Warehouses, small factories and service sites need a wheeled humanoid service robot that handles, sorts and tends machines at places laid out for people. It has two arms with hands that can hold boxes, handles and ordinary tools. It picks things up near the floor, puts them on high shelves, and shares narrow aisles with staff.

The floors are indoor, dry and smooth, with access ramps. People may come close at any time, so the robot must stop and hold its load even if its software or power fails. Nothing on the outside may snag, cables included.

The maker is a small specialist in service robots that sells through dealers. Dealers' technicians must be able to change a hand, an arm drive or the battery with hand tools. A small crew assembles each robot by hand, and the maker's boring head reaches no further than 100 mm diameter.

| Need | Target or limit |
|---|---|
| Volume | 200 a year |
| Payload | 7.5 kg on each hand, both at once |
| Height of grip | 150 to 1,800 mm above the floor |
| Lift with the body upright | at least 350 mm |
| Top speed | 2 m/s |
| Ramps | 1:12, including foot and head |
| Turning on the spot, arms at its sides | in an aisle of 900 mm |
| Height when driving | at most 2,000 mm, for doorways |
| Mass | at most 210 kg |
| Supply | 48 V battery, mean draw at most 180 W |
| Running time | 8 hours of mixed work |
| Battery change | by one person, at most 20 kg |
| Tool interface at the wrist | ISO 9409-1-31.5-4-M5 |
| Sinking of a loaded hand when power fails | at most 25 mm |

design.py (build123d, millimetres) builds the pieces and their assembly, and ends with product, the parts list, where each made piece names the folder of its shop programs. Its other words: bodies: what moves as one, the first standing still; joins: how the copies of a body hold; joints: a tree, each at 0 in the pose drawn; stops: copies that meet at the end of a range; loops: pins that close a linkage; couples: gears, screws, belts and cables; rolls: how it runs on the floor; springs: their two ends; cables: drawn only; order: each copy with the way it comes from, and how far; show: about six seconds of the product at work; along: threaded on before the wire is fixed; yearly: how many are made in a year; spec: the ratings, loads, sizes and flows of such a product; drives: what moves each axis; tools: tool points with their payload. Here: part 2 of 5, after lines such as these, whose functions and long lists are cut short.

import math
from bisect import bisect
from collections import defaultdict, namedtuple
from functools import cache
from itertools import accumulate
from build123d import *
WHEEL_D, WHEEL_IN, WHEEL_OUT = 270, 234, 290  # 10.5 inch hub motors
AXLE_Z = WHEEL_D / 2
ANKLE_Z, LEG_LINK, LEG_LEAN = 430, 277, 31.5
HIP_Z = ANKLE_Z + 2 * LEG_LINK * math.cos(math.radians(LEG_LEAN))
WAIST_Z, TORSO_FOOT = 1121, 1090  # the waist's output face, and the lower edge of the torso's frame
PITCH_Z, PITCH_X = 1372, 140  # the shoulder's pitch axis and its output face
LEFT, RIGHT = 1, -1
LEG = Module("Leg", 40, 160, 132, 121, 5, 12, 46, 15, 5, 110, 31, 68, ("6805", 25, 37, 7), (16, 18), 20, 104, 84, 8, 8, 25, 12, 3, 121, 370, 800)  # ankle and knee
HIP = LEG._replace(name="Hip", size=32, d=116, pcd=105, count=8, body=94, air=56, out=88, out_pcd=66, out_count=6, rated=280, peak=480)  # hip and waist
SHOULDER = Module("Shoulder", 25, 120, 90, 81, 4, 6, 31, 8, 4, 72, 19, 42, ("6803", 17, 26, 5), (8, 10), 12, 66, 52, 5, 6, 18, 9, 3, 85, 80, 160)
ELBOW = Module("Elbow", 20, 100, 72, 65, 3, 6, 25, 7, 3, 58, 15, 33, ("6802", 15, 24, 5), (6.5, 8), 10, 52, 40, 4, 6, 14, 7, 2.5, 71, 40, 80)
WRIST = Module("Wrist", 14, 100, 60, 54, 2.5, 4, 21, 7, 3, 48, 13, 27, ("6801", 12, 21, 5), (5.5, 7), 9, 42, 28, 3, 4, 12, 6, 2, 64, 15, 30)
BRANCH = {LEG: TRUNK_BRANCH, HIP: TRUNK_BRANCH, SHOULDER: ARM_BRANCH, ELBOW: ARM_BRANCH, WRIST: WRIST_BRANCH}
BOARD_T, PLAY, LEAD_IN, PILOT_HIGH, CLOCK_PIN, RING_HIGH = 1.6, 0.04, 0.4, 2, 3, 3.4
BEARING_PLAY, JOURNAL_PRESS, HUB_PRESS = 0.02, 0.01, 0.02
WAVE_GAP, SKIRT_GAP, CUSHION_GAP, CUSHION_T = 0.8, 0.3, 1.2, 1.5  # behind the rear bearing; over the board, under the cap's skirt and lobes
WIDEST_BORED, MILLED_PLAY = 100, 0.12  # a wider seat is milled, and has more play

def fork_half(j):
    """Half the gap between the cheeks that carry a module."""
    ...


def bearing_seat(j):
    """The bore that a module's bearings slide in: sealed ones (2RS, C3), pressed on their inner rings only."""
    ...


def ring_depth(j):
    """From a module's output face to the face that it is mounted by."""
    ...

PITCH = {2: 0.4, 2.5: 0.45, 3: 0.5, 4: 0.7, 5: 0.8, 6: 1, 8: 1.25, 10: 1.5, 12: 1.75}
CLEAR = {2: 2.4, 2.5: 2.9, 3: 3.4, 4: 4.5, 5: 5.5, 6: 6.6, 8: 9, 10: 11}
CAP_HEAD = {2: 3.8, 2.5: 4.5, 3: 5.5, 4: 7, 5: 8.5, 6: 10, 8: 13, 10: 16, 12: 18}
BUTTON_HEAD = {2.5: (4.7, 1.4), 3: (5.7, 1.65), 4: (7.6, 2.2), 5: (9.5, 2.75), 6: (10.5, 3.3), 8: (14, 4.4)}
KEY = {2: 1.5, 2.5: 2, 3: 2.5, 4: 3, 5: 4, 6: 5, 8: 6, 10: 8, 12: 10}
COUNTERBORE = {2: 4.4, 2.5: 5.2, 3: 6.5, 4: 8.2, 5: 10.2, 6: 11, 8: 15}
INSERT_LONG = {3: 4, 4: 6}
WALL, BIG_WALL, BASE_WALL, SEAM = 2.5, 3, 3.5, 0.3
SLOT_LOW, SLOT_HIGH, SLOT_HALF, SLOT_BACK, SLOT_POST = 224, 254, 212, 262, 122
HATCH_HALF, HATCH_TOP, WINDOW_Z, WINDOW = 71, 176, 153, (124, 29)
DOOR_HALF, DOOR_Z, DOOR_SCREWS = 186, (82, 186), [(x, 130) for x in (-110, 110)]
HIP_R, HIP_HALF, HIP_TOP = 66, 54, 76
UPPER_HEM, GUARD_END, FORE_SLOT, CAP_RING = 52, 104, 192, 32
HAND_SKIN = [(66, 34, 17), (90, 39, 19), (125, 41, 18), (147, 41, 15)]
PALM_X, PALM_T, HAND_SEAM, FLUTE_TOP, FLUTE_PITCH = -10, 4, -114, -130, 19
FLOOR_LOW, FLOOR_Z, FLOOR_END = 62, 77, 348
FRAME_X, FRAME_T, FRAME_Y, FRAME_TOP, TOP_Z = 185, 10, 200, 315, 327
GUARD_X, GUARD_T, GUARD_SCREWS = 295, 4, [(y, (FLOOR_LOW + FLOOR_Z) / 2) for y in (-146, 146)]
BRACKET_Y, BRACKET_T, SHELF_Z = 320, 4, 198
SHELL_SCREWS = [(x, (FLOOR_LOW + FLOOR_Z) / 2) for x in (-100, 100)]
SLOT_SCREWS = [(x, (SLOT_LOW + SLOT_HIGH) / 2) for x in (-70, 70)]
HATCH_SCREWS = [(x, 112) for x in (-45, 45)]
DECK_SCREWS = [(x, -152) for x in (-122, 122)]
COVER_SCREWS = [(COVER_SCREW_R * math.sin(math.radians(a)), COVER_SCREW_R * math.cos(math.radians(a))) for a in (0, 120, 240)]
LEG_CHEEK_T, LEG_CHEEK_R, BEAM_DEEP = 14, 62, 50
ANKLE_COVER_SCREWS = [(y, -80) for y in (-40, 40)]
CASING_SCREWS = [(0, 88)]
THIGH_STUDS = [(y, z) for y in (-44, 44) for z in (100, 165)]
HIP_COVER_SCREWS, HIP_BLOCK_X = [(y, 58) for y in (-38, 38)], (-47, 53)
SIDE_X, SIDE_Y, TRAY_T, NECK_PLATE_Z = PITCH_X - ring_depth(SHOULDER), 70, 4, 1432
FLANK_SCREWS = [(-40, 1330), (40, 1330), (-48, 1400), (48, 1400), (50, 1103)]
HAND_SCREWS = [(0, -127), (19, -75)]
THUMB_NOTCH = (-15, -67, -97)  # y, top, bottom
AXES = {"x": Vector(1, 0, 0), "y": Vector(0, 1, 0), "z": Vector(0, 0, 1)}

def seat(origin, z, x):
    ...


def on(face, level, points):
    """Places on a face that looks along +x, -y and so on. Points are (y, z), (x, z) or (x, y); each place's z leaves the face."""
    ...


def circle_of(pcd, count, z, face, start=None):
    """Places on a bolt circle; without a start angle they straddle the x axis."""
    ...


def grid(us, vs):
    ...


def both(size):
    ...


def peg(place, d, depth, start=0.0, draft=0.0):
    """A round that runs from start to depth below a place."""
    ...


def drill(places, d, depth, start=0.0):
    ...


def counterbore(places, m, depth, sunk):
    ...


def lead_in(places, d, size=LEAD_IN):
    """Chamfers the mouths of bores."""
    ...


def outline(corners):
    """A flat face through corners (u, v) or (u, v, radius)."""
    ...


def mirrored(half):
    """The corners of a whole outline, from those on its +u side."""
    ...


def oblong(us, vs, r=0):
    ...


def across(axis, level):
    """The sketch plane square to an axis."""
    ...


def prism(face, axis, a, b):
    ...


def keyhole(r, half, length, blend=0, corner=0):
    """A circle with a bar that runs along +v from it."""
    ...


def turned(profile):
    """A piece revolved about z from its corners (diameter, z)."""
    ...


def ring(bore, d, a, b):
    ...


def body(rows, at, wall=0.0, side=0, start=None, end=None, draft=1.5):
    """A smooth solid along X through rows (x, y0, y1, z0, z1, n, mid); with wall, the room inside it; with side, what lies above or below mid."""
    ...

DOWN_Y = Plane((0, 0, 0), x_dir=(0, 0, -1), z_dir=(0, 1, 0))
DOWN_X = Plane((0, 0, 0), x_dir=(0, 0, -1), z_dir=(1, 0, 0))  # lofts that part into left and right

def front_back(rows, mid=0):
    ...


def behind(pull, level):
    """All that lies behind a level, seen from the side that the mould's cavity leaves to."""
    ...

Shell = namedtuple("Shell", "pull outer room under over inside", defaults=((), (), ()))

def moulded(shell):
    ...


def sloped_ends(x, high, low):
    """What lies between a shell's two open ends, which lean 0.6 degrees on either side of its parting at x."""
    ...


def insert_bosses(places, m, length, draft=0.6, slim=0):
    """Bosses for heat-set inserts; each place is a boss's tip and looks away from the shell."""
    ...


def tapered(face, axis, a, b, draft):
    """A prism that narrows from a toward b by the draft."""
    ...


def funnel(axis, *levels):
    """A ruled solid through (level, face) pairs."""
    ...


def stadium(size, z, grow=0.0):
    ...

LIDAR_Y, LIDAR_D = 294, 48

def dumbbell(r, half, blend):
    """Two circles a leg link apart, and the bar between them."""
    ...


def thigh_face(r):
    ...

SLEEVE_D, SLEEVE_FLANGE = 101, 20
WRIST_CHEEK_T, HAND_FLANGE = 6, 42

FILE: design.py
def form_wrist_cap():
    inner = -fork_half(WRIST)
    rows = front_back([(-25, 25, inner - 15, inner + 15, 3.5), (4, 25, inner - 15, inner + 15, 3.5), (24, 22, inner - 14, inner + 14, 3.8), (HAND_FLANGE, 22.5, inner - 11, inner + 11, 4)], inner)
    skin = lambda wall: body(rows, DOWN_Y, wall, -1, start=(25, "barrel"))
    pads = [tapered(oblong((x - 0.8, x + 0.8), (-38, -20)), "y", inner - WRIST_CHEEK_T, inner - 20, -1) for x in both(8)]
    axis = seat((0, inner - 8, 0), "+y", "+x")
    seam = peg(axis, CAP_RING + 0.6, 12, draft=2) - peg(axis, CAP_RING - 0.6, 13, -1, draft=-2) - Pos(0, 0.5, 0) * skin(0)
    return Shell("-y", skin(0), skin(2), under=[behind("-y", inner - SEAM)], over=[seam], inside=pads)


def make_wrist_cap():
    return moulded(form_wrist_cap())


def thumb_notch(high):
    y, top, bottom = THUMB_NOTCH
    shape = lambda grow: oblong((-80, y + grow), (bottom - grow, top + 10), 3)
    return funnel("x", (-30, shape(1)), (high, shape(0)))


def form_left_hand_back():
    rows = [(s, -half, half, 2 * PALM_X - high, high, 5, PALM_X) for s, half, high in HAND_SKIN]
    skin = lambda wall: body(rows, DOWN_X, wall, 1)
    vent = prism(stadium((26, 4), -84), "x", 10, 30)
    seam = funnel("x", (30, oblong(both(45), (HAND_SEAM - 0.9, HAND_SEAM + 0.9))), (0, oblong(both(45), (HAND_SEAM - 0.4, HAND_SEAM + 0.4)))) - Pos(-0.6, 0, 0) * skin(0)
    dot = peg(seat((HAND_SKIN[1][2] - 1.2, 0, HAND_SEAM + 5), "-x", "+y"), 4, 5, draft=10)
    flute = lambda y, half: oblong((y - half, y + half), (-HAND_SKIN[-1][0] - 6, FLUTE_TOP + half), half - 0.1)
    flutes = [funnel("x", (30, flute(y, 2.6)), (0, flute(y, 1.6))) - Pos(-0.7, 0, 0) * skin(0) for y in (-FLUTE_PITCH, 0, FLUTE_PITCH)]  # between the knuckles
    return Shell("+x", skin(0) & sloped_ends(PALM_X - 5, -HAND_SKIN[0][0], -HAND_SKIN[-1][0]), skin(2), under=[behind("+x", PALM_X + SEAM), thumb_notch(12)], over=[vent, seam, dot, *flutes],
                 inside=insert_bosses(on("-x", PALM_X + PALM_T, HAND_SCREWS), 3, 40, slim=0.6))


def make_left_hand_back():
    return moulded(form_left_hand_back())


def make_right_hand_back():
    return mirror(make_left_hand_back(), Plane.YZ)


# ================================================================ standard parts
@cache
def make_screw(standard, m, length):
    d, high = (CAP_HEAD[m], m) if standard == "ISO4762" else BUTTON_HEAD[m]
    top = [(d, high * 0.9), (d - 0.2 * high, high)] if standard == "ISO4762" else [(d, high * 0.15), (d * 0.85, high * 0.55), (d * 0.55, high)]
    with BuildPart() as piece:
        add(turned([(0, -length), (m, -length), (m, 0), (d, 0), *top, (0, high)]))
        with BuildSketch(Plane.XY.offset(high)):
            RegularPolygon(KEY[m] * (1 if standard == "ISO4762" else 0.8) / 2, 6, major_radius=False)
        extrude(amount=-high * 0.55, mode=Mode.SUBTRACT)
    return piece.part


@cache
def make_insert(m):
    return ring(m, m + 1, -INSERT_LONG[m], 0)


@cache
def make_dowel(d, length):
    return turned([(0, 0), (d - 0.4, 0), (d, 0.2), (d, length - 0.2), (d - 0.4, length), (0, length)])


def race(bearing, play):
    _, bore, _, wide = bearing
    d, half = bore + (3.8 if bore > 20 else 2.9) + play, (1.5 - play) / 2
    return [(d, 0), (d, wide / 2 - half), (d - 0.8, wide / 2 - half), (d - 0.8, wide / 2 + half), (d, wide / 2 + half), (d, wide)]


@cache
def make_inner_ring(bearing):
    _, bore, _, wide = bearing
    return turned([(bore, 0), *race(bearing, 0), (bore, wide)])


@cache
def make_outer_ring(bearing):
    _, _, d, wide = bearing
    return turned([(d, 0), *race(bearing, 0.1), (d, wide)])


# ================================================================ joint modules
# A module's origin is the middle of its output face; z runs into it, and its cables leave toward +x.
Stack = namedtuple("Stack", "stator plate collar motor wall pocket pocket_d shaft_end rings board rim cap_pcd brake_pcd brake_m shoulder end_d")


@cache
def stack(j):
    """Levels along a module, and the diameters that follow from its table."""
    _, bore, _, wide = j.bearing
    collar = j.gear + (3 if wide > 5 else 2)
    wall = collar + j.stack + 1
    pocket = wall + wide + 1
    pocket_d = j.body - 4 * j.cap_m - 6
    rings = pocket + j.brake + 0.5
    return Stack(j.body - 4, collar - wide - 1, collar, collar + 0.5, wall, pocket, pocket_d, rings + 1.5, rings, rings + 5.5, rings + 5.5 + BOARD_T + 1.5,
                 j.body - 2 * j.cap_m - 4, pocket_d - 2 * j.cap_m - 3, j.cap_m, bore + 2.5, bore - 1)


def mount_places(j):
    return circle_of(j.pcd, j.count, ring_depth(j), "-z")


def output_places(j):
    return circle_of(j.out_pcd, j.out_count, 0, "-z")


def clock_place(j):
    return on("-z", 0, [(-j.out_pcd / 2, 0)])[0]


def tie_screw(j):
    """Two screws hold reducer and housing together on the bench: their size and length, and the level of their heads."""
    return {5: 4, 4: 3, 3: 2.5, 2.5: 2}[j.m], j.grip + j.flange, j.gear - j.grip - 0.5


def tie_places(j, z):
    return circle_of(j.pcd, 2, z, "-z", 0)


def cap_places(j, z):
    return circle_of(stack(j).cap_pcd, 3, z, "+z", 60)


def brake_places(j, z):
    return circle_of(stack(j).brake_pcd, 2, z, "+z", 0)


def lead_place(j):
    """Where the motor's leads pass the housing's wall, in their glass-fibre sleeve."""
    return 0, (stack(j).pocket_d - lead_hole(j)) / 2 - 0.6


def lead_hole(j):
    return j.cap_m + 1.2


def plug_radius(j):
    return round(stack(j).stator / 2 - j.size / 3 - 1)


SOLDER_STEP, SOLDER_STEP_DEEP = 0.6, 2.5  # keeps the wrist's housing off the solder joints of its board's 48 V leads


def ledge_bore(j):
    """The inner edge of the ledge that the driver board lies on."""
    return stack(j).pocket_d + 2 * SOLDER_STEP * (j is WRIST)


@cache
def make_housing(j):
    s, bearing_d, wide = stack(j), bearing_seat(j), j.bearing[3]
    step = [(d, s.board - SOLDER_STEP_DEEP) for d in (ledge_bore(j), s.pocket_d) if j is WRIST]
    with BuildPart() as piece:
        add(turned([(s.stator + 2, j.gear), (j.d, j.gear), (j.d, ring_depth(j)), (j.body - PLAY, ring_depth(j)), (j.body - PLAY, s.rim - LEAD_IN), (j.body - PLAY - 2 * LEAD_IN, s.rim),
                    (s.stator, s.rim), (s.stator, s.board), (ledge_bore(j), s.board), *step, (s.pocket_d, s.pocket), (j.bearing[2] - 3, s.pocket), (j.bearing[2] - 3, s.wall + wide), (bearing_d, s.wall + wide),
                    (bearing_d, s.wall + LEAD_IN), (bearing_d + 2 * LEAD_IN, s.wall), (s.stator, s.wall), (s.stator, s.collar + LEAD_IN), (s.stator + 2 * LEAD_IN, s.collar), (s.stator + 2, s.collar)]))
        drill(circle_of(j.pcd, j.count, j.gear, "-z"), CLEAR[j.m], j.flange)
        drill(tie_places(j, j.gear), tie_screw(j)[0], j.flange)
        drill(cap_places(j, s.board), j.cap_m, min(3.5 * j.cap_m, s.board - s.wall - 2))
        drill(on("+z", s.pocket, [lead_place(j)]), lead_hole(j), wide + 1)
        drill(brake_places(j, s.pocket), s.brake_m, wide + 1)
    return piece.part


SEAL_CORD, SEAL_GROOVE = 1, (1.5, 0.8)


def seal_level(j):
    return (stack(j).plate + j.gear) / 2


@cache
def make_bearing_plate(j):
    """Carries the front bearing, and centres the reducer on the housing."""
    s, bearing_d, z = stack(j), bearing_seat(j), seal_level(j)
    (wide, deep), d = SEAL_GROOVE, j.out - PLAY
    return turned([(j.bearing[2] - 3, s.plate), (d - 2 * LEAD_IN, s.plate), (d, s.plate + LEAD_IN), (d, z - wide / 2), (j.out - 2 * deep, z - wide / 2), (j.out - 2 * deep, z + wide / 2), (d, z + wide / 2), (d, j.gear),
                   (s.stator + 2 - PLAY, j.gear), (s.stator + 2 - PLAY, s.collar), (bearing_d + 2 * LEAD_IN, s.collar), (bearing_d, s.collar - LEAD_IN), (bearing_d, s.plate + 1), (j.bearing[2] - 3, s.plate + 1)])


def seal_bore(j):
    return j.out - 2 * SEAL_GROOVE[1]


@cache
def make_seal(j):
    return Solid.make_torus((seal_bore(j) + SEAL_CORD) / 2, SEAL_CORD / 2)


def wave_levels(j):
    return stack(j).plate - 1 - j.gear // 5, stack(j).plate - 1


@cache
def make_rotor_shaft(j):
    """Its ground ends are pressed into the wave generator and the brake's hub, with retaining compound."""
    s, bore, (first, last) = stack(j), j.bearing[1] + JOURNAL_PRESS, wave_levels(j)
    end = s.end_d + HUB_PRESS
    return turned([(j.shaft_bore, first), (end - 0.6, first), (end, first + 0.3), (end, last), (bore, last + 0.5), (bore, s.collar), (s.shoulder, s.collar), (s.shoulder, s.wall - WAVE_GAP), (bore, s.wall - WAVE_GAP),
                   (bore, s.pocket), (end, s.pocket + 0.5), (end, s.shaft_end - 0.3), (end - 0.6, s.shaft_end), (j.shaft_bore, s.shaft_end)])


@cache
def make_cable_tube(j):
    return ring(*j.tube, 2, stack(j).rings + 4)


TUBE_BUSH_LONG = 10


@cache
def make_tube_bush(j):
    """In the rotor shaft's rear end: it carries the tube under the output encoder's ring, and keeps the reducer's grease from the board."""
    return ring(j.tube[1] + 0.08, j.shaft_bore - PLAY, stack(j).shaft_end - TUBE_BUSH_LONG, stack(j).shaft_end)


@cache
def make_board_guard(j):
    """Keeps the twisting cores off the edge of the board's hole."""
    d, top = board_hole(j) - PLAY, BOARD_T + 0.6
    return turned([(j.tube[0], 0), (d, 0), (d, BOARD_T), (d + 1.4, BOARD_T), (d + 1.4, top), (j.tube[0], top, 0.7)])


@cache
def make_wave_washer(bearing):
    """Three waves, 0.2 higher than the gap; it presses the rear bearing's outer ring toward the front one."""
    thick, high = 0.25, WAVE_GAP + 0.2
    turns = [k * math.pi / 12 for k in range(24)]
    edge = lambda d: Edge.make_spline([(d / 2 * math.cos(a), d / 2 * math.sin(a), (thick - high) * (1 + math.cos(3 * a)) / 2) for a in turns], periodic=True)
    return Solid.extrude(Face.make_surface_from_curves(edge(bearing[2] - 3), edge(bearing[2] - 0.4)), (0, 0, -thick))


@cache
def make_cushion(m):
    """Squeezed by a fifth between the cap's lobe and the board, whatever the board's thickness."""
    return ring(m + 0.1, 2 * m - 0.2, 0, CUSHION_T)


SOCKET_WALL, MATED = 1, (0.3, 0.6)  # the part of a connector's length where its plug lies in its socket


def plug_face(branch, play):
    """A plug's nose, with the slot for its socket's key."""
    x, y = (size / 2 - SOCKET_WALL - play for size in branch.connector[:2])
    return outline([(-x, -y), (x, -y), (x, -1 - play), (x - 1, -1 - play), (x - 1, 1 + play), (x, 1 + play), (x, y), (-x, y)])


@cache
def make_socket(branch):
    """Its lead enters at z = 0, and its plug goes in from +z."""
    thick, wide, long = branch.connector
    with BuildPart() as piece:
        plate(oblong(both(thick / 2), both(wide / 2)), "z", 0, MATED[1] * long)
        pocket(plug_face(branch, 0), "z", MATED[0] * long, long)
    return piece.part


@cache
def make_plug(branch):
    """Its grip stands out of the socket."""
    thick, wide, long = branch.connector
    with BuildPart() as piece:
        plate(plug_face(branch, PLAY / 2), "z", MATED[0] * long, MATED[1] * long)
        plate(oblong(both(thick / 2 - 0.2), both(wide / 2 - 0.2), 1), "z", MATED[1] * long, long)
    return piece.part


def socket_place(j):
    """On the cap of a module that has no cheek behind it, across the slot."""
    return Pos(plug_radius(j), 0, j.length)


CAP_BUSH = {HIP: 19, SHOULDER: 11}  # the caps that a cable may pass on their axis, and the hole for its bush


def cap_slot(j):
    """The cap's slot for the leads: where it starts, and its width."""
    return j.bearing[1] / 2 + 3, BRANCH[j].slot


def cap_foot(j):
    return stack(j).board + BOARD_T + SKIRT_GAP


@cache
def make_rear_cap(j):
    """Seats on the housing's rim alone, and holds the driver board by a soft washer under each of three lobes; its spigot takes the bearing of a fork's far cheek, or lets a cable through."""
    s, (_, bore, _, wide), (slot_from, slot_wide) = stack(j), j.bearing, cap_slot(j)
    foot, roof, spigot, skirt = cap_foot(j), j.length - 2, bore + JOURNAL_PRESS, s.stator - (MILLED_PLAY if j in (LEG, HIP) else PLAY)
    through = CAP_BUSH.get(j, 0)
    with BuildPart() as piece:
        add(turned([(through, foot), (skirt, foot), (skirt, s.rim), (j.body - 0.5, s.rim), (j.body - 0.5, j.length), (s.shoulder, j.length), (s.shoulder, j.length + 1),
                    (spigot, j.length + 1), (spigot, j.length + wide + 1 - LEAD_IN), (spigot - 2 * LEAD_IN, j.length + wide + 1), (through, j.length + wide + 1)]))
        with BuildSketch(Plane.XY.offset(foot)) as room:
            Circle(s.stator / 2 - 1.2)
            with PolarLocations(s.cap_pcd / 2, 3, 60):
                Circle(COUNTERBORE[j.cap_m] / 2 + 1, mode=Mode.SUBTRACT)
            fillet([v for v in room.vertices() if abs(math.hypot(v.X, v.Y) - s.stator / 2 + 1.2) < 1e-4 and abs(v.Y) > 1e-4], 2.2)
        extrude(amount=roof - foot, mode=Mode.SUBTRACT)
        with BuildSketch(Plane.XY.offset(foot)):
            with PolarLocations(s.cap_pcd / 2, 3, 60):
                Circle(COUNTERBORE[j.cap_m] / 2 + 4)
        extrude(amount=CUSHION_GAP - SKIRT_GAP, mode=Mode.SUBTRACT)
        add(prism(oblong((slot_from, j.body), both(slot_wide / 2), 2.2), "z", s.rim + 0.5, j.length + 1), mode=Mode.SUBTRACT)
        add(prism(oblong((s.stator / 2 - 4, j.body), both(slot_wide / 2)), "z", foot, s.rim + 0.5), mode=Mode.SUBTRACT)
        counterbore(cap_places(j, j.length), j.cap_m, j.length - foot, cap_sunk(j))
    return piece.part


def cap_screw(j):
    return 12 if j.cap_m == 3 else 10


def cap_sunk(j):
    return max(j.cap_m + 0.2, j.length - stack(j).board - cap_screw(j) + 2 * j.cap_m)


def board_hole(j):
    return j.tube[0] + 1.5


def trunk_leads(j):
    """The board's holes for the 48 V cores, two that come in and two that go on: their size, their pitch and their places."""
    d = round(1.3 * math.sqrt(BRANCH[j].core) + 0.1, 1)
    pitch = round(1.3 * d + 1, 2)
    return d, pitch, [Rot(Z=math.degrees(k * pitch / plug_radius(j))) * Pos(plug_radius(j), 0, BOARD_T) for k in (0.5, 1.5, -0.5, -1.5)]


@cache
def make_driver_board(j):
    s = stack(j)
    with BuildPart() as piece:
        with BuildSketch():
            Circle(s.stator / 2 - 0.2)
            Circle(board_hole(j) / 2, mode=Mode.SUBTRACT)
        extrude(amount=BOARD_T)
        drill(cap_places(j, BOARD_T), j.cap_m + 0.2, BOARD_T)
        drill(trunk_leads(j)[2], trunk_leads(j)[0], BOARD_T)
    return piece.part


@cache
def make_circular_spline(j):
    """The reducer's fixed part, with the outer ring of its crossed roller bearing and its lip seal."""
    s = stack(j)
    with BuildPart() as piece:
        add(turned([(j.out + 0.1, 1), (j.d - 1, 1), (j.d, 1.5), (j.d, j.gear), (j.out, j.gear), (j.out, s.plate - 0.5), (j.out - 3.9, s.plate - 0.5), (j.out - 3.9, j.gear * 0.45 + 0.1), (j.out + 0.1, j.gear * 0.45 + 0.1)]))
        for places, (m, _, level) in ((circle_of(j.pcd, j.count, 1, "-z"), (j.m, mount_screw(j), j.gear - j.grip)), (tie_places(j, 1), tie_screw(j))):
            drill(places, CLEAR[m], j.gear)
            drill(places, CAP_HEAD[m] + 0.6, level - 1)
    return piece.part


def output_depth(j):
    return round(j.gear * 0.45 - 1.5, 1)


@cache
def make_flexspline(j):
    """The reducer's output, with the bearing's inner ring, a pilot and a clocking pin."""
    s, flange = stack(j), j.gear * 0.45
    with BuildPart() as piece:
        add(turned([(j.tube[0], -PILOT_HIGH), (j.pilot - 0.8, -PILOT_HIGH), (j.pilot - PLAY, 0.4 - PILOT_HIGH), (j.pilot - PLAY, 0), (j.out, 0), (j.out, flange), (j.out - 4, flange), (j.out - 4, s.plate - 1),
                    (j.out - 6, s.plate - 1), (j.out - 6, flange), (j.tube[1] + 0.1, flange), (j.tube[1] + 0.1, 2), (j.tube[0], 2)]))
        add(peg(clock_place(j), CLOCK_PIN - PLAY, 0, -2.5))
        drill(output_places(j), j.out_m, output_depth(j))
    return piece.part


@cache
def make_wave_generator(j):
    return ring(stack(j).end_d, j.out - 6.1, *wave_levels(j))


@cache
def make_stator(j):
    s = stack(j)
    return turned([(j.air + 2, s.motor), (s.stator - 3, s.motor), (s.stator - 3, s.motor + 2), (s.stator - 0.06, s.motor + 2), (s.stator - 0.06, s.wall - 2.5), (s.stator - 3, s.wall - 2.5), (s.stator - 3, s.wall - 0.5),
                   (j.air + 2, s.wall - 0.5), (j.air + 2, s.wall - 2.5), (j.air, s.wall - 2.5), (j.air, s.motor + 2), (j.air + 2, s.motor + 2)])


@cache
def make_rotor(j):
    s = stack(j)
    return ring(s.shoulder + 0.06, j.air - 1, s.motor + 1.5, s.wall - 2)


def brake_disc(j):
    s = stack(j)
    return s.brake_pcd - CAP_HEAD[s.brake_m] - 3, s.pocket + j.brake - 3.2, s.pocket + j.brake - 1.2


def brake_screw(j):
    """Its length, and the level of its head."""
    length = 8 if j.brake < 9 else 10 if j.brake < 12 else 12
    return length, stack(j).pocket + length - 4.5

# The arms' drums are too short for friction brakes. There a light spring lifts three claws between the spokes of a star wheel, which slips on its hub at the peak torque:
# the magnet pulls 2 N and carries none of it. The claws' flanks lean, so that they draw out under load.
CLAWED, CLAW_D, CLAW_HIGH, STAR_T, STAR_SPOKES, SPOKE_WIDE = (SHOULDER, ELBOW, WRIST), 2, 0.6, 1, 6, 2.4


def brake_top(j):
    return stack(j).pocket + j.brake - (STAR_T + CLAW_HIGH + 0.2) * (j in CLAWED)


def star_radius(j):
    return brake_disc(j)[0] / 2 + 0.9


@cache
def make_brake(j):
    """Coil, springs and armature, with an end plate or with claws."""
    s, (d, a, b) = stack(j), brake_disc(j)
    bore, top = s.end_d + 5, brake_top(j)
    with BuildPart() as piece:
        if j in CLAWED:
            add(ring(bore, s.pocket_d - 1, s.pocket, top))
            add([peg(p, CLAW_D, CLAW_HIGH) for p in circle_of(2 * star_radius(j) - CLAW_D - 0.6, 3, top, "-z", 30)])
        else:
            add(turned([(bore, s.pocket), (s.pocket_d - 1, s.pocket), (s.pocket_d - 1, top), (bore, top), (bore, b + 0.1), (d + 1, b + 0.1), (d + 1, a - 0.1), (bore, a - 0.1)]))
        drill(brake_places(j, top), CLEAR[s.brake_m], j.brake)
        drill(on("+z", top, [lead_place(j)]), lead_hole(j) + 1, j.brake)
        drill(brake_places(j, top), CAP_HEAD[s.brake_m] + 0.6, top - brake_screw(j)[1])
    return piece.part


@cache
def make_brake_disc(j):
    s, (d, a, b) = stack(j), brake_disc(j)
    with BuildPart() as piece:
        add(ring(s.end_d, s.end_d + 4, s.pocket + 0.5, s.rings))
        if j in CLAWED:
            with BuildSketch(Plane.XY.offset(s.pocket + j.brake - STAR_T)):
                with PolarLocations(0, STAR_SPOKES):
                    add(oblong((s.end_d / 2 + 1, star_radius(j)), both(SPOKE_WIDE / 2), 0.5))
            extrude(amount=STAR_T)
        else:
            add(ring(s.end_d + 2, d, a, b))
    return piece.part


@cache
def make_rotor_encoder(j):
    s = stack(j)
    bore = s.end_d + 0.08
    return turned([(bore, s.rings), (s.end_d + 16, s.rings), (s.end_d + 16, s.rings + RING_HIGH), (s.end_d + 10, s.rings + RING_HIGH), (s.end_d + 10, s.shaft_end), (bore, s.shaft_end)])


@cache
def make_output_encoder(j):
    s = stack(j)
    return ring(j.tube[1] + 0.06, s.end_d + 7, s.rings + 1.9, s.rings + RING_HIGH)


# ---------------------------------------------------------------- what links cut for a module
def cut_module_seat(j, place, reducer_too=False):
    """The bore for a module's housing, and the tapped holes round it."""
    mouth = place * Pos(0, 0, ring_depth(j)) * Rot(180, 0, 0)
    drill([mouth], j.body + MILLED_PLAY * (j.body > WIDEST_BORED), j.length)
    if reducer_too:
        drill([place * Rot(180, 0, 0)], j.d + 0.6, ring_depth(j))
    lead_in([mouth], j.body)
    drill([place * p for p in mount_places(j)], j.m, mount_screw(j) - j.grip - j.flange + 3.5 * PITCH[j.m])


def mount_screw(j):
    return {2.5: 16, 3: 16, 4: 20, 5: 30}[j.m]


def cut_output_seat(j, place, thick, sunk=0):
    """The holes of a plate that lies on a module's output: pilot, clocking pin and screws."""
    face = place * Pos(0, 0, -thick)
    drill([place], j.pilot, thick)
    drill([place * clock_place(j) * Rot(180, 0, 0)], CLOCK_PIN + 0.03, thick)
    drill([face * p for p in output_places(j)], CLEAR[j.out_m], thick)
    if sunk:
        drill([face * p for p in output_places(j)], COUNTERBORE[j.out_m], sunk)


def cut_bearing_seat(j, place, thick):
    """A far cheek's seat, bored through so that its bearing floats; place is on the cheek's inner face and looks at the module."""
    drill([place], bearing_seat(j), thick)
    lead_in([place], bearing_seat(j))


# ================================================================ chassis
def plate(face, axis, a, b):
    """Extrudes a face between two levels, in the piece that is being built."""
    extrude(across(axis, a) * face, amount=b - a, dir=AXES[axis])


def pocket(face, axis, a, b):
    extrude(across(axis, a) * face, amount=b - a, dir=AXES[axis], mode=Mode.SUBTRACT)


CASTERS, CASTER_HOLES = [(0, -280), *grid(both(138), (-222,)), *grid(both(205), (228,))], grid(both(20), both(20))
BRACKET_FEET = [(x, BRACKET_Y + 18) for x in both(70)]
# The main battery slides in through its door, on two rails and into its socket; two screws into the rails' ends lock it.
BATTERY, BATTERY_FLANGE = (300, 366, 92), 169
BATTERY_Y = BRACKET_Y - BATTERY[1] / 2
POLES, POLE_D, POLE_LONG = [(x, 25) for x in both(13)], 8, 14
RAIL_Y, RAIL_HALF, RAIL_X, RAIL_T, RAIL_HIGH = 125, 171, 175, 10, 17
RAIL_SCREWS, BATTERY_LOCKS = [(RAIL_X, y) for y in (-140, 0, 140)], [(x, 1) for x in both(RAIL_X)]
FRONT_WALL_Y, FRONT_WALL_T = -165, 6
# name: place on the front wall, size
WALL_UNITS = {"Braking resistor": ((130, 235), (66, 46, 26)), "Safety relay": ((-130, 262), (66, 44, 44)), "Network switch": ((-130, 210), (66, 44, 24))}
WALL_FEET = [(x, 0) for x in both(40)]
NECK_BUSH, HEAD_BUSH, WHEEL_BUSH, TRUNK_BUSH = 11, 13, 14, 20  # holes that take a cable bush
BUSH_LONG = {NECK_BUSH: 6, HEAD_BUSH: 8, WHEEL_BUSH: FRONT_WALL_T + 2, TRUNK_BUSH: TOP_Z - FRAME_TOP, CAP_BUSH[HIP]: 10}
# name: place on the floor plate, size, feet
FLOOR_UNITS = {"Backup battery": ((-95, -110), (130, 70, 100), [(x, 0) for x in both(72)]), "Contactor": ((30, -110), (44, 44, 60), [(0, y) for y in both(29)]),
               "Main fuse": ((150, -110), (26, 60, 30), [(0, y) for y in both(37)]), "Battery socket": ((0, BATTERY_Y - BATTERY[1] / 2 - 12), (60, 24, 50), [(x, 0) for x in both(38)]),
               "Wheel drive": ((0, -210), (130, 70, 36), [(x, 0) for x in both(72)])}
FLOOR_PLACES = [(name, at) for name, (at, _, _) in FLOOR_UNITS.items()] + [("Contactor", (90, -110))]
POWER_BOARD, POWER_BOARD_Z, STANDOFF = (160, 90), 240, 10
POWER_PORTS = {"backup": (-62, -32), "minus": (-12, -28), "plus": (12, -28), "wheels": (60, -24), "safety": (-70, 26), "sensors": (-70, 12), "resistor": (-2, 30), "trunk": (60, 24)}
POWER_FUSES, FUSE_PEG = {"trunk": (39, 24), "wheels": (39, -24), "resistor": (17, 30)}, 2.4
WHEEL_CABLE_X = 168
POWER_SCREWS = grid((0, *both(POWER_BOARD[0] / 2 - 5)), both(POWER_BOARD[1] / 2 - 5))
SWING_Y, SWING_X, SPRING_Y, SPRING_SEAT_Z, SPRING_D = 180, (198, 224), 105, 232, 28
ARM_PIVOT, ARM_STOP = (-SWING_Y, 105), (SWING_Y, 160)
TOP_SCREWS = grid(both(FRAME_X + FRAME_T / 2), (-130, -45, 45, 130))
ANKLE_BOLTS, HANGER_SCREWS = (-40, 0, 40), [(x, -145) for x in both(70)]


def shifted(points, by):
    return [(u + by[0], v + by[1]) for u, v in points]


def make_floor_plate():
    quarter = [(110, FLOOR_END, 10), (200, 298, 40), (260, 236, 40), (GUARD_X, 155, 3), (GUARD_X, 138, 2), (SWING_X[1] + 2, 138, 10)]
    with BuildPart() as piece:
        plate(outline(mirrored([*((x, -y, r) for x, y, r in quarter), *reversed(quarter)])), "z", FLOOR_LOW, FLOOR_Z)
        drill(on("+z", FLOOR_Z, [p for at in CASTERS for p in shifted(CASTER_HOLES, at)]), CLEAR[5], FLOOR_Z - FLOOR_LOW)
        drill(on("+z", FLOOR_Z, [(x, -y) for x, y in BRACKET_FEET]), 6, FLOOR_Z - FLOOR_LOW)
        drill(on("+z", FLOOR_Z, ankle_bolts()), 16, FLOOR_Z - FLOOR_LOW)  # for the ankle's bolts and their driver
        drill(on("+z", FLOOR_Z, [(x, s * y) for x, y in DECK_SCREWS for s in (1, -1)]), 16, FLOOR_Z - FLOOR_LOW)  # for the decks' screws
        drill([*on("+x", GUARD_X, GUARD_SCREWS), *on("-x", -GUARD_X, GUARD_SCREWS)], 6, 17)
        drill(on("+z", FLOOR_Z, [p for name, at in FLOOR_PLACES for p in shifted(FLOOR_UNITS[name][2], at)]), 5, FLOOR_Z - FLOOR_LOW)
        drill(on("+z", FLOOR_Z, [(s * x, RAIL_Y + y) for x, y in RAIL_SCREWS for s in (LEFT, RIGHT)]), 5, FLOOR_Z - FLOOR_LOW)
        drill([*on("-y", -FLOOR_END, SHELL_SCREWS), *on("+y", FLOOR_END, SHELL_SCREWS)], 4, 13)
    return piece.part


def make_side_wall():
    with BuildPart() as piece:
        plate(outline(mirrored([(FRAME_Y, FLOOR_Z), (FRAME_Y, 200, 20), (160, FRAME_TOP, 10)])), "x", -FRAME_T / 2, FRAME_T / 2)
        pocket(oblong(both(110), (92, 270), 25), "x", -FRAME_T, FRAME_T)
        drill(on("+x", FRAME_T / 2, [ARM_PIVOT, ARM_STOP]), 12, FRAME_T)
        drill(on("+z", FRAME_TOP, [(0, y) for x, y in TOP_SCREWS if x > 0]), 6, 18)
    return piece.part


def make_front_wall():
    back = FRONT_WALL_Y + FRONT_WALL_T
    with BuildPart() as piece:
        plate(oblong(both(FRAME_X), (FLOOR_Z, 292)), "y", FRONT_WALL_Y, back)
        pocket(oblong(both(150), (100, 180), 20), "y", FRONT_WALL_Y, back)
        drill(on("-y", FRONT_WALL_Y, shifted(POWER_SCREWS, (0, POWER_BOARD_Z))), 3, FRONT_WALL_T)
        drill(on("-y", FRONT_WALL_Y, [p for at, _ in WALL_UNITS.values() for p in shifted(WALL_FEET, at)]), 4, FRONT_WALL_T)
        drill(on("-y", FRONT_WALL_Y, [(x, AXLE_Z) for x in both(WHEEL_CABLE_X)]), WHEEL_BUSH, FRONT_WALL_T)
    return piece.part


def make_wheel_guard():
    """Screwed to the floor plate's edge; with it off, the wheel comes out sideways."""
    with BuildPart() as piece:
        plate(outline(mirrored([(153, FLOOR_LOW, 6), (153, FLOOR_Z + 5, 20), (144, 130, 20), (60, 255, 40)])), "x", -GUARD_T / 2, GUARD_T / 2)
        pocket(oblong(both(60), (105, 200), 30), "x", -GUARD_T, GUARD_T)
        drill(on("+x", GUARD_T / 2, shifted(COVER_SCREWS, (0, AXLE_Z))), 4, GUARD_T)
        drill(on("+x", GUARD_T / 2, GUARD_SCREWS), CLEAR[6], GUARD_T)
    return piece.part


def spring_places():
    return [(s * sum(SWING_X) / 2, SPRING_Y) for s in (LEFT, RIGHT)]


def ankle_bolts():
    return grid(both(fork_half(LEG) + LEG_CHEEK_T / 2), ANKLE_BOLTS)


TRUNK_HOLE = (79, -20)


def make_top_plate():
    with BuildPart() as piece:
        plate(oblong(both(SWING_X[1] + 2), both(160), 30), "z", FRAME_TOP, TOP_Z)
        thick = TOP_Z - FRAME_TOP
        drill(on("+z", TOP_Z, TOP_SCREWS), CLEAR[6], thick)
        drill(on("+z", TOP_Z, ankle_bolts()), CLEAR[8], thick)
        drill(on("+z", TOP_Z, [(x, s * y) for x, y in DECK_SCREWS for s in (1, -1)]), CLEAR[4], thick)
        drill(on("+z", TOP_Z, spring_places()), 12, thick)
        drill(on("+z", TOP_Z, [(x, -y) for x, y in HANGER_SCREWS]), 6, thick)
        drill(on("+z", TOP_Z, [TRUNK_HOLE]), TRUNK_BUSH, thick)
    return piece.part


def bent(points, thick):
    """The section of a bent sheet from the corners of one of its faces, the sheet lying to their left; the inner radius is one thickness."""
    ps = [Vector(*p) for p in points]
    lefts = [Vector(-(b - a).Y, (b - a).X).normalized() for a, b in zip(ps, ps[1:])]
    turns = [0, *((b - a).cross(c - b).Z for a, b, c in zip(ps, ps[1:], ps[2:])), 0]
    others = [p + (lefts[0] if k == 0 else lefts[-1] if k == len(ps) - 1 else lefts[k - 1] + lefts[k]) * thick for k, p in enumerate(ps)]
    radius = lambda turn: 0 if not turn else 2 * thick if turn > 0 else thick
    return outline([*((p.X, p.Y, radius(t)) for p, t in zip(ps, turns)), *((p.X, p.Y, radius(-t)) for p, t in zip(others[::-1], turns[::-1]))])


BRACKET_HALF = 90
BRACKET_PATH = [(BRACKET_T + BASE_WALL - SLOT_BACK, SLOT_HIGH), (BRACKET_T + BASE_WALL - SLOT_BACK, SHELF_Z - BRACKET_T), (BRACKET_T - BRACKET_Y, SHELF_Z - BRACKET_T), (BRACKET_T - BRACKET_Y, FLOOR_Z), (-FLOOR_END - 2, FLOOR_Z)][::-1]
LIDAR_HANGER_PATH = [*BRACKET_PATH[2:4], (BRACKET_PATH[3][0], FRAME_TOP - BRACKET_T), (-130, FRAME_TOP - BRACKET_T)]
LIDAR_SCREWS = [(x, 2 - LIDAR_Y) for x in both(18)]
WINDOW_SCREWS = [(x, WINDOW_Z) for x in both(47.5)]


def cut_lidar_shelf():
    drill(on("+z", SHELF_Z, LIDAR_SCREWS), CLEAR[3], BRACKET_T)
    drill(on("+z", SHELF_Z, [(0, 2 - LIDAR_Y)]), 12, BRACKET_T)
    drill(on("-y", BASE_WALL - SLOT_BACK, SLOT_SCREWS), 4, BRACKET_T)


def make_sensor_bracket():
    with BuildPart() as piece:
        plate(bent(BRACKET_PATH, BRACKET_T), "x", -BRACKET_HALF, BRACKET_HALF)
        drill(on("+z", FLOOR_Z + BRACKET_T, [(x, -y) for x, y in BRACKET_FEET]), CLEAR[6], BRACKET_T)
        drill(on("-y", -BRACKET_Y, [*HATCH_SCREWS, *WINDOW_SCREWS]), CLEAR[4], BRACKET_T)
        drill(on("-y", -BRACKET_Y, [(0, WINDOW_Z)]), 12, BRACKET_T)
        cut_lidar_shelf()
    return piece.part


def make_lidar_hanger():
    """The rear lidar hangs from the top plate, over the battery's way."""
    with BuildPart() as piece:
        plate(bent(LIDAR_HANGER_PATH, BRACKET_T), "x", -BRACKET_HALF, BRACKET_HALF)
        drill(on("+z", FRAME_TOP, HANGER_SCREWS), CLEAR[6], BRACKET_T)
        cut_lidar_shelf()
    return piece.part


HUB_SCREWS, PIVOT_D, BUSH_D, STOP_PLAY = grid(both(20), both(20)), 16, 20, 0.5
WHEEL_TRAVEL = 13  # each way: at the foot of a 1:12 ramp the floor falls away by 10.6 between the casters
SWING = math.degrees(WHEEL_TRAVEL / SWING_Y)


def make_wheel_arm():
    """Swings on a shoulder screw at its front; a second one, in the slot at its rear, ends its travel."""
    half, seat_z = (SWING_X[1] - SWING_X[0]) / 2, SPRING_SEAT_Z - AXLE_Z
    pivot, stop = (Vector(y, z - AXLE_Z) for y, z in (ARM_PIVOT, ARM_STOP))
    reach = SWING - math.degrees(STOP_PLAY / (stop - pivot).length)
    with BuildPart() as piece:
        with BuildSketch(across("x", -half)):
            add(outline([(pivot.X - 22, pivot.Y - 22, 20), (0, -40, 200), (stop.X + 26, stop.Y - 47, 22), (stop.X + 26, stop.Y + 47, 22), (SPRING_Y + 20, stop.Y + 47, 12), (SPRING_Y + 16, seat_z, 3),
                         (SPRING_Y - 16, seat_z, 3), (SPRING_Y - 22, 36, 12), (0, 40, 200), (pivot.X - 22, pivot.Y + 22, 20)]))
            SlotArc(Edge.make_three_point_arc(*(pivot + (stop - pivot).rotate(Axis.Z, a) for a in (-reach, 0, reach))), PIVOT_D + 2 * STOP_PLAY, mode=Mode.SUBTRACT)
        extrude(amount=2 * half)
        drill(on("+x", half, [tuple(pivot)]), BUSH_D, 2 * half)
        drill(on("+x", half, [(0, 0)]), 25, 2 * half)
        drill(on("+x", half, HUB_SCREWS), CLEAR[8], 2 * half)
        drill(on("+z", seat_z, [(0, SPRING_Y)]), 12, 23)
    return piece.part


def make_cable_bush(hole):
    long = BUSH_LONG[hole]
    return turned([(hole - 3, 2), (hole + 4, 2), (hole + 4, 0), (hole - PLAY, 0), (hole - PLAY, -long), (hole - 3, -long)])


def make_bush():
    """0.04 tight in the arm, and faced 0.2 shorter than the screw's shoulder."""
    return ring(PIVOT_D + 0.06, BUSH_D + 0.04, 0, PIVOT_LONG - 0.2)


PIVOT_LONG, PIVOT_THREAD, NUT_FLATS, NUT_HIGH = 30, 18, 18, 6


def make_lock_nut():
    with BuildPart() as piece:
        with BuildSketch():
            RegularPolygon(NUT_FLATS / 2, 6, major_radius=False)
            Circle(6, mode=Mode.SUBTRACT)
        extrude(amount=NUT_HIGH)
    return piece.part


def make_shoulder_screw():
    with BuildPart() as piece:
        add(turned([(0, -PIVOT_THREAD), (12, -PIVOT_THREAD), (12, 0), (PIVOT_D, 0), (PIVOT_D, PIVOT_LONG), (24, PIVOT_LONG), (24, PIVOT_LONG + 11), (0, PIVOT_LONG + 11)]))
        with BuildSketch(Plane.XY.offset(PIVOT_LONG + 11)):
            RegularPolygon(4, 6, major_radius=False)
        extrude(amount=-6, mode=Mode.SUBTRACT)
    return piece.part


# 195 N as fitted: each wheel stands on the floor with 380 N, at the foot of a ramp with 270 N, and the casters keep over half of the weight.
SPRING_WIRE, SPRING_COILS, SPRING_PRELOAD = 3, 13, 48


def make_wheel_spring():
    return ring(SPRING_D - 2 * SPRING_WIRE, SPRING_D, 0, FRAME_TOP - SPRING_SEAT_Z)


def make_hub_stator():
    """Along z, from the face that lies on the wheel arm."""
    reach = WHEEL_OUT - SWING_X[1]
    with BuildPart() as piece:
        add(turned([(12, -6), (25 - PLAY, -6), (25 - PLAY, 0), (76, 0), (76, 16), (170, 16), (170, reach - 10), (0, reach - 10), (0, 4), (12, 4)]))
        drill(on("-z", 0, HUB_SCREWS), 8, 16)
    return piece.part


def make_hub_wheel():
    a, b = WHEEL_IN - SWING_X[1], WHEEL_OUT - SWING_X[1]
    return turned([(76.1, a), (WHEEL_D, a, 12), (WHEEL_D, b, 12), (200, b), (190, b - 4), (0, b - 4), (0, b - 9.9), (170.1, b - 9.9), (170.1, 15.9), (76.1, 15.9)])


CASTER_WHEEL, CASTER_TRAIL = 48, 14


def make_caster_plate():
    with BuildPart() as piece:
        plate(oblong(both(26), both(26), 5), "z", FLOOR_LOW - 6, FLOOR_LOW)
        add(turned([(0, FLOOR_LOW - 6), (16, FLOOR_LOW - 6), (16, FLOOR_LOW - 9), (24, FLOOR_LOW - 9), (24, FLOOR_LOW - 11), (0, FLOOR_LOW - 11)]))
        drill(on("+z", FLOOR_LOW, CASTER_HOLES), 5, 6)
    return piece.part


def make_caster_fork():
    with BuildPart() as piece:
        plate(outline([(-14, FLOOR_LOW - 12), (-8, 30, 8), (CASTER_TRAIL - 6, 14, 6), (CASTER_TRAIL + 12, 14, 8), (CASTER_TRAIL + 12, 36, 6), (14, FLOOR_LOW - 12)]), "x", -10, 10)
        add(turned([(0, FLOOR_LOW - 13), (34, FLOOR_LOW - 13), (34, FLOOR_LOW - 6.1), (16.1, FLOOR_LOW - 6.1), (16.1, FLOOR_LOW - 8.9), (24.1, FLOOR_LOW - 8.9), (24.1, FLOOR_LOW - 11.1), (0, FLOOR_LOW - 11.1)]))
        drill(on("+x", 10, [(CASTER_TRAIL, CASTER_WHEEL / 2)]), 8.1, 20)
    return piece.part


def make_caster_wheels():
    half = [(8, 10.1), (20, 10.1), (20, 17), (CASTER_WHEEL, 17, 4), (CASTER_WHEEL, 35, 4), (32, 35), (30, 33), (12, 33), (12, 36), (0, 36)]
    return turned([*((c[0], -c[1], *c[2:]) for c in reversed(half)), *half])


FOOT_T = 3


def cased(size, feet, m):
    """A bought unit that is screwed down by flat feet."""
    wide, long, high = size
    with BuildPart() as piece:
        plate(oblong(both(wide / 2), both(long / 2), 4), "z", 0, high)
        plate(oblong(both(max(wide / 2 - 5, *(abs(x) + 7 for x, _ in feet))), both(max(long / 2 - 5, *(abs(y) + 7 for _, y in feet))), 3), "z", 0, FOOT_T)
        drill(on("+z", FOOT_T, feet), CLEAR[m], FOOT_T)
    return piece.part


def make_floor_unit(name):
    _, size, feet = FLOOR_UNITS[name]
    with BuildPart() as piece:
        add(cased(size, feet, 5))
        if name == "Battery socket":
            drill(on("+y", size[1] / 2, shifted(POLES, (0, RAIL_T))), POLE_D + 0.1, POLE_LONG + 1)
    return piece.part


def make_wall_unit(name):
    return cased(WALL_UNITS[name][1], WALL_FEET, 4)


def battery_threads():
    """For the door and the charging block."""
    return on("+y", BATTERY[1] / 2, shifted([*DOOR_SCREWS, *CHARGER_SCREWS], (0, -FLOOR_Z - RAIL_T)))


def make_main_battery():
    """With a flange for the rails, a lug against the end of each, two pole pins and a pull ring."""
    half, end, lug = BATTERY[0] / 2, BATTERY[1] / 2, RAIL_Y + RAIL_HALF - BATTERY_Y
    with BuildPart() as piece:
        plate(oblong(both(half), both(end), 4), "z", 0, BATTERY[2])
        plate(oblong(both(BATTERY_FLANGE), (5 - end, lug)), "z", 0, FOOT_T)
        for s in (LEFT, RIGHT):
            plate(oblong(sorted((s * (half - 5), s * (RAIL_X + 7))), (-4, 8), 2), "y", lug, lug + FOOT_T)
        drill(on("+y", lug + FOOT_T, BATTERY_LOCKS), CLEAR[5], FOOT_T)
        drill(battery_threads(), 4, 9)
        add([peg(p, POLE_D, POLE_LONG) for p in on("+y", -end, POLES)])
        plate(oblong(both(60), (end - 5, end + 28), 4), "z", 13, 25)
        pocket(oblong(both(50), (end, end + 20), 4), "z", 13, 25)
    return piece.part


RAIL_LIP, RAIL_SLOT = RAIL_T + FOOT_T + 0.6, BATTERY_FLANGE + 0.5
RAIL_SECTION = [(138, 0), (RAIL_X + 5, 0), (RAIL_X + 5, RAIL_HIGH), (158, RAIL_HIGH), (158, RAIL_LIP), (RAIL_SLOT, RAIL_LIP), (RAIL_SLOT, RAIL_T), (138, RAIL_T)]


def make_battery_rail():
    """The left one; turned half round it is the right one."""
    with BuildPart() as piece:
        plate(outline(RAIL_SECTION), "y", -RAIL_HALF, RAIL_HALF)
        drill(on("+z", RAIL_HIGH, RAIL_SCREWS), CLEAR[5], RAIL_HIGH)
        lock = shifted(BATTERY_LOCKS[1:], (0, RAIL_T))
        drill([*on("+y", RAIL_HALF, lock), *on("-y", -RAIL_HALF, lock)], 5, 14)
    return piece.part


def make_standoff():
    with BuildPart() as piece:
        with BuildSketch():
            RegularPolygon(2.75, 6, major_radius=False)
        extrude(amount=STANDOFF)
        add(peg(Location(), 3, 5))
        drill(on("+z", STANDOFF, [(0, 0)]), 3, 7)
    return piece.part


def flat_board(size, holes, d):
    with BuildPart() as piece:
        plate(oblong(both(size[0] / 2), both(size[1] / 2), 2), "z", 0, BOARD_T)
        drill(on("+z", BOARD_T, holes), d, BOARD_T)
    return piece.part


def make_power_board():
    with BuildPart() as piece:
        add(flat_board(POWER_BOARD, POWER_SCREWS, 3.2))
        drill(on("+z", BOARD_T, POWER_FUSES.values()), FUSE_PEG, BOARD_T)
    return piece.part


def make_lidar():
    top = SLOT_HIGH - 3
    with BuildPart() as piece:
        plate(oblong(both(25), (-LIDAR_Y - 20, -LIDAR_Y + 25), 6), "z", SHELF_Z, SLOT_LOW - 3)
        add(Pos(0, -LIDAR_Y) * turned([(0, SHELF_Z + 9), (LIDAR_D, SHELF_Z + 9), (LIDAR_D, top - 17), (LIDAR_D - 4, top - 17), (LIDAR_D - 4, top - 7), (LIDAR_D, top - 7), (LIDAR_D, top, 2), (0, top)]))
        drill(on("-z", SHELF_Z, LIDAR_SCREWS), 3, 7)
    return piece.part


def camera(size, deep, lenses, lens_d, screws, m):
    """A bar that looks along -y from its back at y = 0."""
    with BuildPart() as piece:
        plate(stadium(size, 0), "y", -deep, 0)
        drill(on("-y", -deep, [(x, 0) for x in lenses]), lens_d, 0.6)
        drill(on("+y", 0, [(x, 0) for x in screws]), m, 2 * m)
    return piece.part


WINDOW_DEEP, CHARGER_SCREWS, CHARGER_GRIP = 44, [(x, WINDOW_Z) for x in both(53)], 4


def make_base_camera():
    return camera(WINDOW, WINDOW_DEEP, (-32, 0, 32), 18, [x for x, _ in WINDOW_SCREWS], 4)


def make_charging_block():
    with BuildPart() as piece:
        plate(stadium(WINDOW, 0), "y", -WINDOW_DEEP, 0)
        drill(on("-y", -WINDOW_DEEP, [(0, 0)]), 8, 0.6)
        counterbore(on("-y", -WINDOW_DEEP, shifted(CHARGER_SCREWS, (0, -WINDOW_Z))), 4, WINDOW_DEEP, WINDOW_DEEP - CHARGER_GRIP)
        for x in both(30):
            plate(oblong((x - 16, x + 16), both(8), 3), "y", -WINDOW_DEEP - 2, -WINDOW_DEEP)
    return piece.part


# ================================================================ leg
def across_joint(j, y, z, toward="+z"):
    """The place of a module that lies along x in a fork, its output toward +x."""
    return seat((fork_half(j), y, z), "-x", toward)


TRUNK_GROOVE = 14


def ankle_cheek(driven):
    half, low = fork_half(LEG), TOP_Z - ANKLE_Z
    outer = half + LEG_CHEEK_T
    with BuildPart() as piece:
        plate(outline([(-LEG_CHEEK_R, low), (LEG_CHEEK_R, low), (LEG_CHEEK_R, LEG_CHEEK_R, LEG_CHEEK_R), (-LEG_CHEEK_R, LEG_CHEEK_R, LEG_CHEEK_R)]), "x", half, outer)
        if driven:
            cut_output_seat(LEG, across_joint(LEG, 0, 0, "-z"), LEG_CHEEK_T)
            pocket(oblong(both(TRUNK_GROOVE / 2), (-52, 0), 4), "x", half, outer)
        else:
            cut_bearing_seat(LEG, across_joint(LEG, 0, 0), LEG_CHEEK_T)
        drill(on("-z", low, [(half + LEG_CHEEK_T / 2, y) for y in ANKLE_BOLTS]), 8, 19)
        drill(on("+x", outer, ANKLE_COVER_SCREWS), 4, LEG_CHEEK_T)
    return piece.part


def make_ankle_drive_cheek():
    return ankle_cheek(True)


def make_ankle_bearing_cheek():
    return ankle_cheek(False)


SHANK_FAR, SHANK_POCKET = -46, BEAM_DEEP - 9


def make_shank():
    near = fork_half(LEG) - ring_depth(LEG)
    with BuildPart() as piece:
        plate(dumbbell(LEG.d / 2 + 3, BEAM_DEEP, 30), "x", SHANK_FAR, near)
        cut_module_seat(LEG, across_joint(LEG, 0, 0))
        cut_module_seat(LEG, across_joint(LEG, 0, LEG_LINK, "-z"))
        pocket(oblong(both(SHANK_POCKET), (70, LEG_LINK - 70), 12), "x", SHANK_FAR, near - 7)
        drill([*on("-y", -BEAM_DEEP, CASING_SCREWS), *on("+y", BEAM_DEEP, CASING_SCREWS)], 4, 9)
    return piece.part


THIGH_WEB, TIE_Z, TIE_BOLTS = 5, (LEG_LINK - 93, LEG_LINK - 70), [(y, LEG_LINK - 81) for y in both(24)]


def thigh_cheek(driven):
    half = fork_half(LEG)
    outer = half + LEG_CHEEK_T
    with BuildPart() as piece:
        plate(thigh_face(LEG_CHEEK_R), "x", half, outer)
        pocket(oblong(both(34), (62, 176), 12), "x", half + THIGH_WEB, outer)
        for j, z, toward in ((LEG, 0, "+z"), (HIP, LEG_LINK, "-z")):
            if driven:
                cut_output_seat(j, across_joint(j, 0, z, toward), LEG_CHEEK_T)
            else:
                cut_bearing_seat(j, across_joint(j, 0, z), LEG_CHEEK_T)
        if driven:
            for span in ((0, 36), (LEG_LINK - 36, LEG_LINK)):
                pocket(oblong(both(TRUNK_GROOVE / 2), span, 4), "x", half, outer)
            pocket(oblong(both(TRUNK_GROOVE / 2), (0, LEG_LINK)), "x", half + 8, outer)
        drill(on("+x", outer, TIE_BOLTS), CLEAR[8], LEG_CHEEK_T)
        drill(on("+x", outer, THIGH_STUDS), GROMMET_D, LEG_CHEEK_T)
        lead_in(on("+x", outer, THIGH_STUDS), GROMMET_D)
    return piece.part


# A thigh cover is pushed on: its four ball studs snap into rubber grommets in the cheek.
GROMMET_D, BALL_D, BALL_Z, STUD_FLATS, STUD_COLLAR = 9.5, 5.6, 8, 7, 2.5


def make_ball_stud():
    with BuildPart() as piece:
        add(peg(Pos(0, 0, BALL_Z), 4, BALL_Z + INSERT_LONG[4]))
        with Locations((0, 0, BALL_Z)):
            Sphere(BALL_D / 2)
        with BuildSketch():
            RegularPolygon(STUD_FLATS / 2, 6, major_radius=False)
        extrude(amount=STUD_COLLAR)
    return piece.part


def make_grommet():
    d, waist, top = GROMMET_D - PLAY, BALL_D - 1.2, STUD_COLLAR + 0.5
    return turned([(0, LEG_CHEEK_T), (d, LEG_CHEEK_T), (d, top), (BALL_D, top), (waist, top + 1.5), (waist, BALL_Z - 1.7), (BALL_D + 0.4, BALL_Z - 1.2), (BALL_D + 0.4, BALL_Z + 3.5), (0, BALL_Z + 3.5)])


def make_thigh_drive_cheek():
    return thigh_cheek(True)


def make_thigh_bearing_cheek():
    return thigh_cheek(False)


TIE_HOLLOW = [(-14, TIE_Z[0] + 4), (14, TIE_Z[0] + 4), (14, TIE_Z[1] - 4), (-14, TIE_Z[1] - 4)]
TIE_SECTION = [(34, TIE_Z[0]), (47, TIE_Z[1] - 2), (47, TIE_Z[1])]


def make_cross_tie():
    half, (low, high) = fork_half(LEG), TIE_SECTION[:2]
    with BuildPart() as piece:
        plate(outline(mirrored(TIE_SECTION)), "x", -half, half)
        pocket(outline(TIE_HOLLOW), "x", -half, half)
        drill([*on("+x", half, TIE_BOLTS), *on("-x", -half, TIE_BOLTS)], 8, 21)
        dimple = Location(Plane((0, -(low[0] + high[0]) / 2, (low[1] + high[1]) / 2), x_dir=(1, 0, 0), z_dir=(0, low[1] - high[1], low[0] - high[0])))
        drill([dimple], 16, 1)
        add(dimple * Pos(0, 0, -1) * Rot(180, 0, 0) * Solid.make_cone(8, 0, 8 / math.tan(math.radians(59))), mode=Mode.SUBTRACT)
    return piece.part


HIP_DECK, SLEEVE_SCREWS, HIP_CABLE_Z = 73, grid((-13, 0, 13), both(26)), 59
SLEEVE_PILOT, SLEEVE_PILOT_LONG, SLEEVE_DOWELS, SLEEVE_DOWEL, SLEEVE_DOWEL_LONG = 30, 3, [(0, y) for y in both(39)], 8, 20


def make_hip_block():
    far, near = HIP_BLOCK_X
    with BuildPart() as piece:
        plate(keyhole(HIP_R - 4, HIP_HALF - 4, HIP_DECK, 24), "x", far, near)
        cut_module_seat(HIP, across_joint(HIP, 0, 0), reducer_too=True)
        pocket(oblong((far - 10, 8), both(8), 6), "z", HIP_CABLE_Z - 7, HIP_DECK)
        drill(on("+z", HIP_DECK, [(0, 0)]), SLEEVE_PILOT, SLEEVE_PILOT_LONG + 1)
        lead_in(on("+z", HIP_DECK, [(0, 0)]), SLEEVE_PILOT)
        drill(on("+z", HIP_DECK, SLEEVE_DOWELS), SLEEVE_DOWEL - DOWEL_PRESS, SLEEVE_DOWEL_LONG - SLEEVE_FLOOR + 3)
        drill(on("+z", HIP_DECK, SLEEVE_SCREWS), 6, 14)
        drill(on("-x", far, HIP_COVER_SCREWS), 3, 9)
    return piece.part


SLEEVE_FLOOR = 8


def make_waist_sleeve():
    """Holds a module of the hip's size, whose bearing takes the upper body's 300 N m of tilt."""
    top = WAIST_Z - ring_depth(HIP) - HIP_Z - HIP_DECK
    pilot = [(SLEEVE_PILOT - PLAY - 2 * LEAD_IN, -SLEEVE_PILOT_LONG), (SLEEVE_PILOT - PLAY, LEAD_IN - SLEEVE_PILOT_LONG), (SLEEVE_PILOT - PLAY, 0)]
    with BuildPart() as piece:
        add(turned([*pilot, (SLEEVE_D, 0), (SLEEVE_D, top - SLEEVE_FLANGE), (HIP.d, top - SLEEVE_FLANGE), (HIP.d, top), (HIP.body + 2 * LEAD_IN, top), (HIP.body, top - LEAD_IN), (HIP.body, SLEEVE_FLOOR), (20, SLEEVE_FLOOR), (20, -SLEEVE_PILOT_LONG)]))
        drill([seat((0, 0, top + ring_depth(HIP)), "-z", "-x") * p for p in mount_places(HIP)], HIP.m, 14)
        drill(on("+z", SLEEVE_FLOOR, SLEEVE_SCREWS), CLEAR[6], SLEEVE_FLOOR)
        drill(on("+z", SLEEVE_FLOOR, SLEEVE_DOWELS), SLEEVE_DOWEL + DOWEL_PLAY, SLEEVE_FLOOR)
    return piece.part


# ================================================================ torso, neck and head
WAIST_PLATE_T, SIDE_T, NECK_PLATE_T = 14, 10, 10
INNER_X = SIDE_X - SIDE_T
WAIST_EDGE = [(y, WAIST_Z + WAIST_PLATE_T / 2) for y in range(-56, 57, 28)]
NECK_EDGE = [(y, NECK_PLATE_Z - NECK_PLATE_T / 2) for y in both(42)]
TRAY_SCREWS, TRAY_Z = grid(both(SIDE_X - SIDE_T / 2), (1115, 1300)), (TORSO_FOOT + 2, 1335)
CAMERA_FEET, IMU_AT, IMU_FEET = [(x, 1103) for x in both(30)], (62, 0), [(0, y) for y in both(22)]
WAIST_SEAT = seat((0, 0, WAIST_Z), "-z", "+x")


def make_waist_plate():
    top = WAIST_Z + WAIST_PLATE_T
    with BuildPart() as piece:
        plate(oblong(both(INNER_X), both(SIDE_Y), 4), "z", WAIST_Z, top)
        cut_output_seat(HIP, WAIST_SEAT, WAIST_PLATE_T, 6)
        for y in both(54):
            pocket(oblong(both(68), (y - 8, y + 8), 7.5), "z", WAIST_Z, top)
        drill([*on("+x", INNER_X, WAIST_EDGE), *on("-x", -INNER_X, WAIST_EDGE)], 6, 14)
        drill(on("+z", top, shifted(IMU_FEET, IMU_AT)), 3, WAIST_PLATE_T)
    return piece.part

def pitch_seat(side):
    return seat((side * PITCH_X, 0, PITCH_Z), "-x" if side > 0 else "+x", "-z")


def make_torso_side():
    """The left one; turned half round it is the right one."""
    with BuildPart() as piece:
        plate(outline(mirrored([(SIDE_Y, TORSO_FOOT, 3), (SIDE_Y, TRAY_Z[1] + 5, 30), (52, NECK_PLATE_Z - 5, 30), (50, NECK_PLATE_Z)])), "x", INNER_X, SIDE_X)
        cut_module_seat(SHOULDER, pitch_seat(LEFT))
        drill([pitch_seat(LEFT) * p for p in mount_places(SHOULDER)], SHOULDER.m, SIDE_T)
        for span in ((1152, 1238), (1272, 1312)):
            pocket(oblong(both(56), span, 14), "x", INNER_X, SIDE_X)
        drill(on("+x", SIDE_X, WAIST_EDGE), CLEAR[6], SIDE_T)
        drill(on("+x", SIDE_X, NECK_EDGE), CLEAR[4], SIDE_T)
        drill(on("+x", SIDE_X, sorted({(s * y, z) for y, z in FLANK_SCREWS for s in (1, -1)})), 4, SIDE_T)
        edge = [p for p in TRAY_SCREWS if p[0] > 0]
        drill([*on("+y", SIDE_Y, edge), *on("-y", -SIDE_Y, edge)], 4, 11)
    return piece.part


SERVO_D, SERVO_LONG, SERVO_OUT = 52, 46, 34
SERVO_BACK, SERVO_FRONT = grid(both(14), both(14)), grid(both(9), both(9))
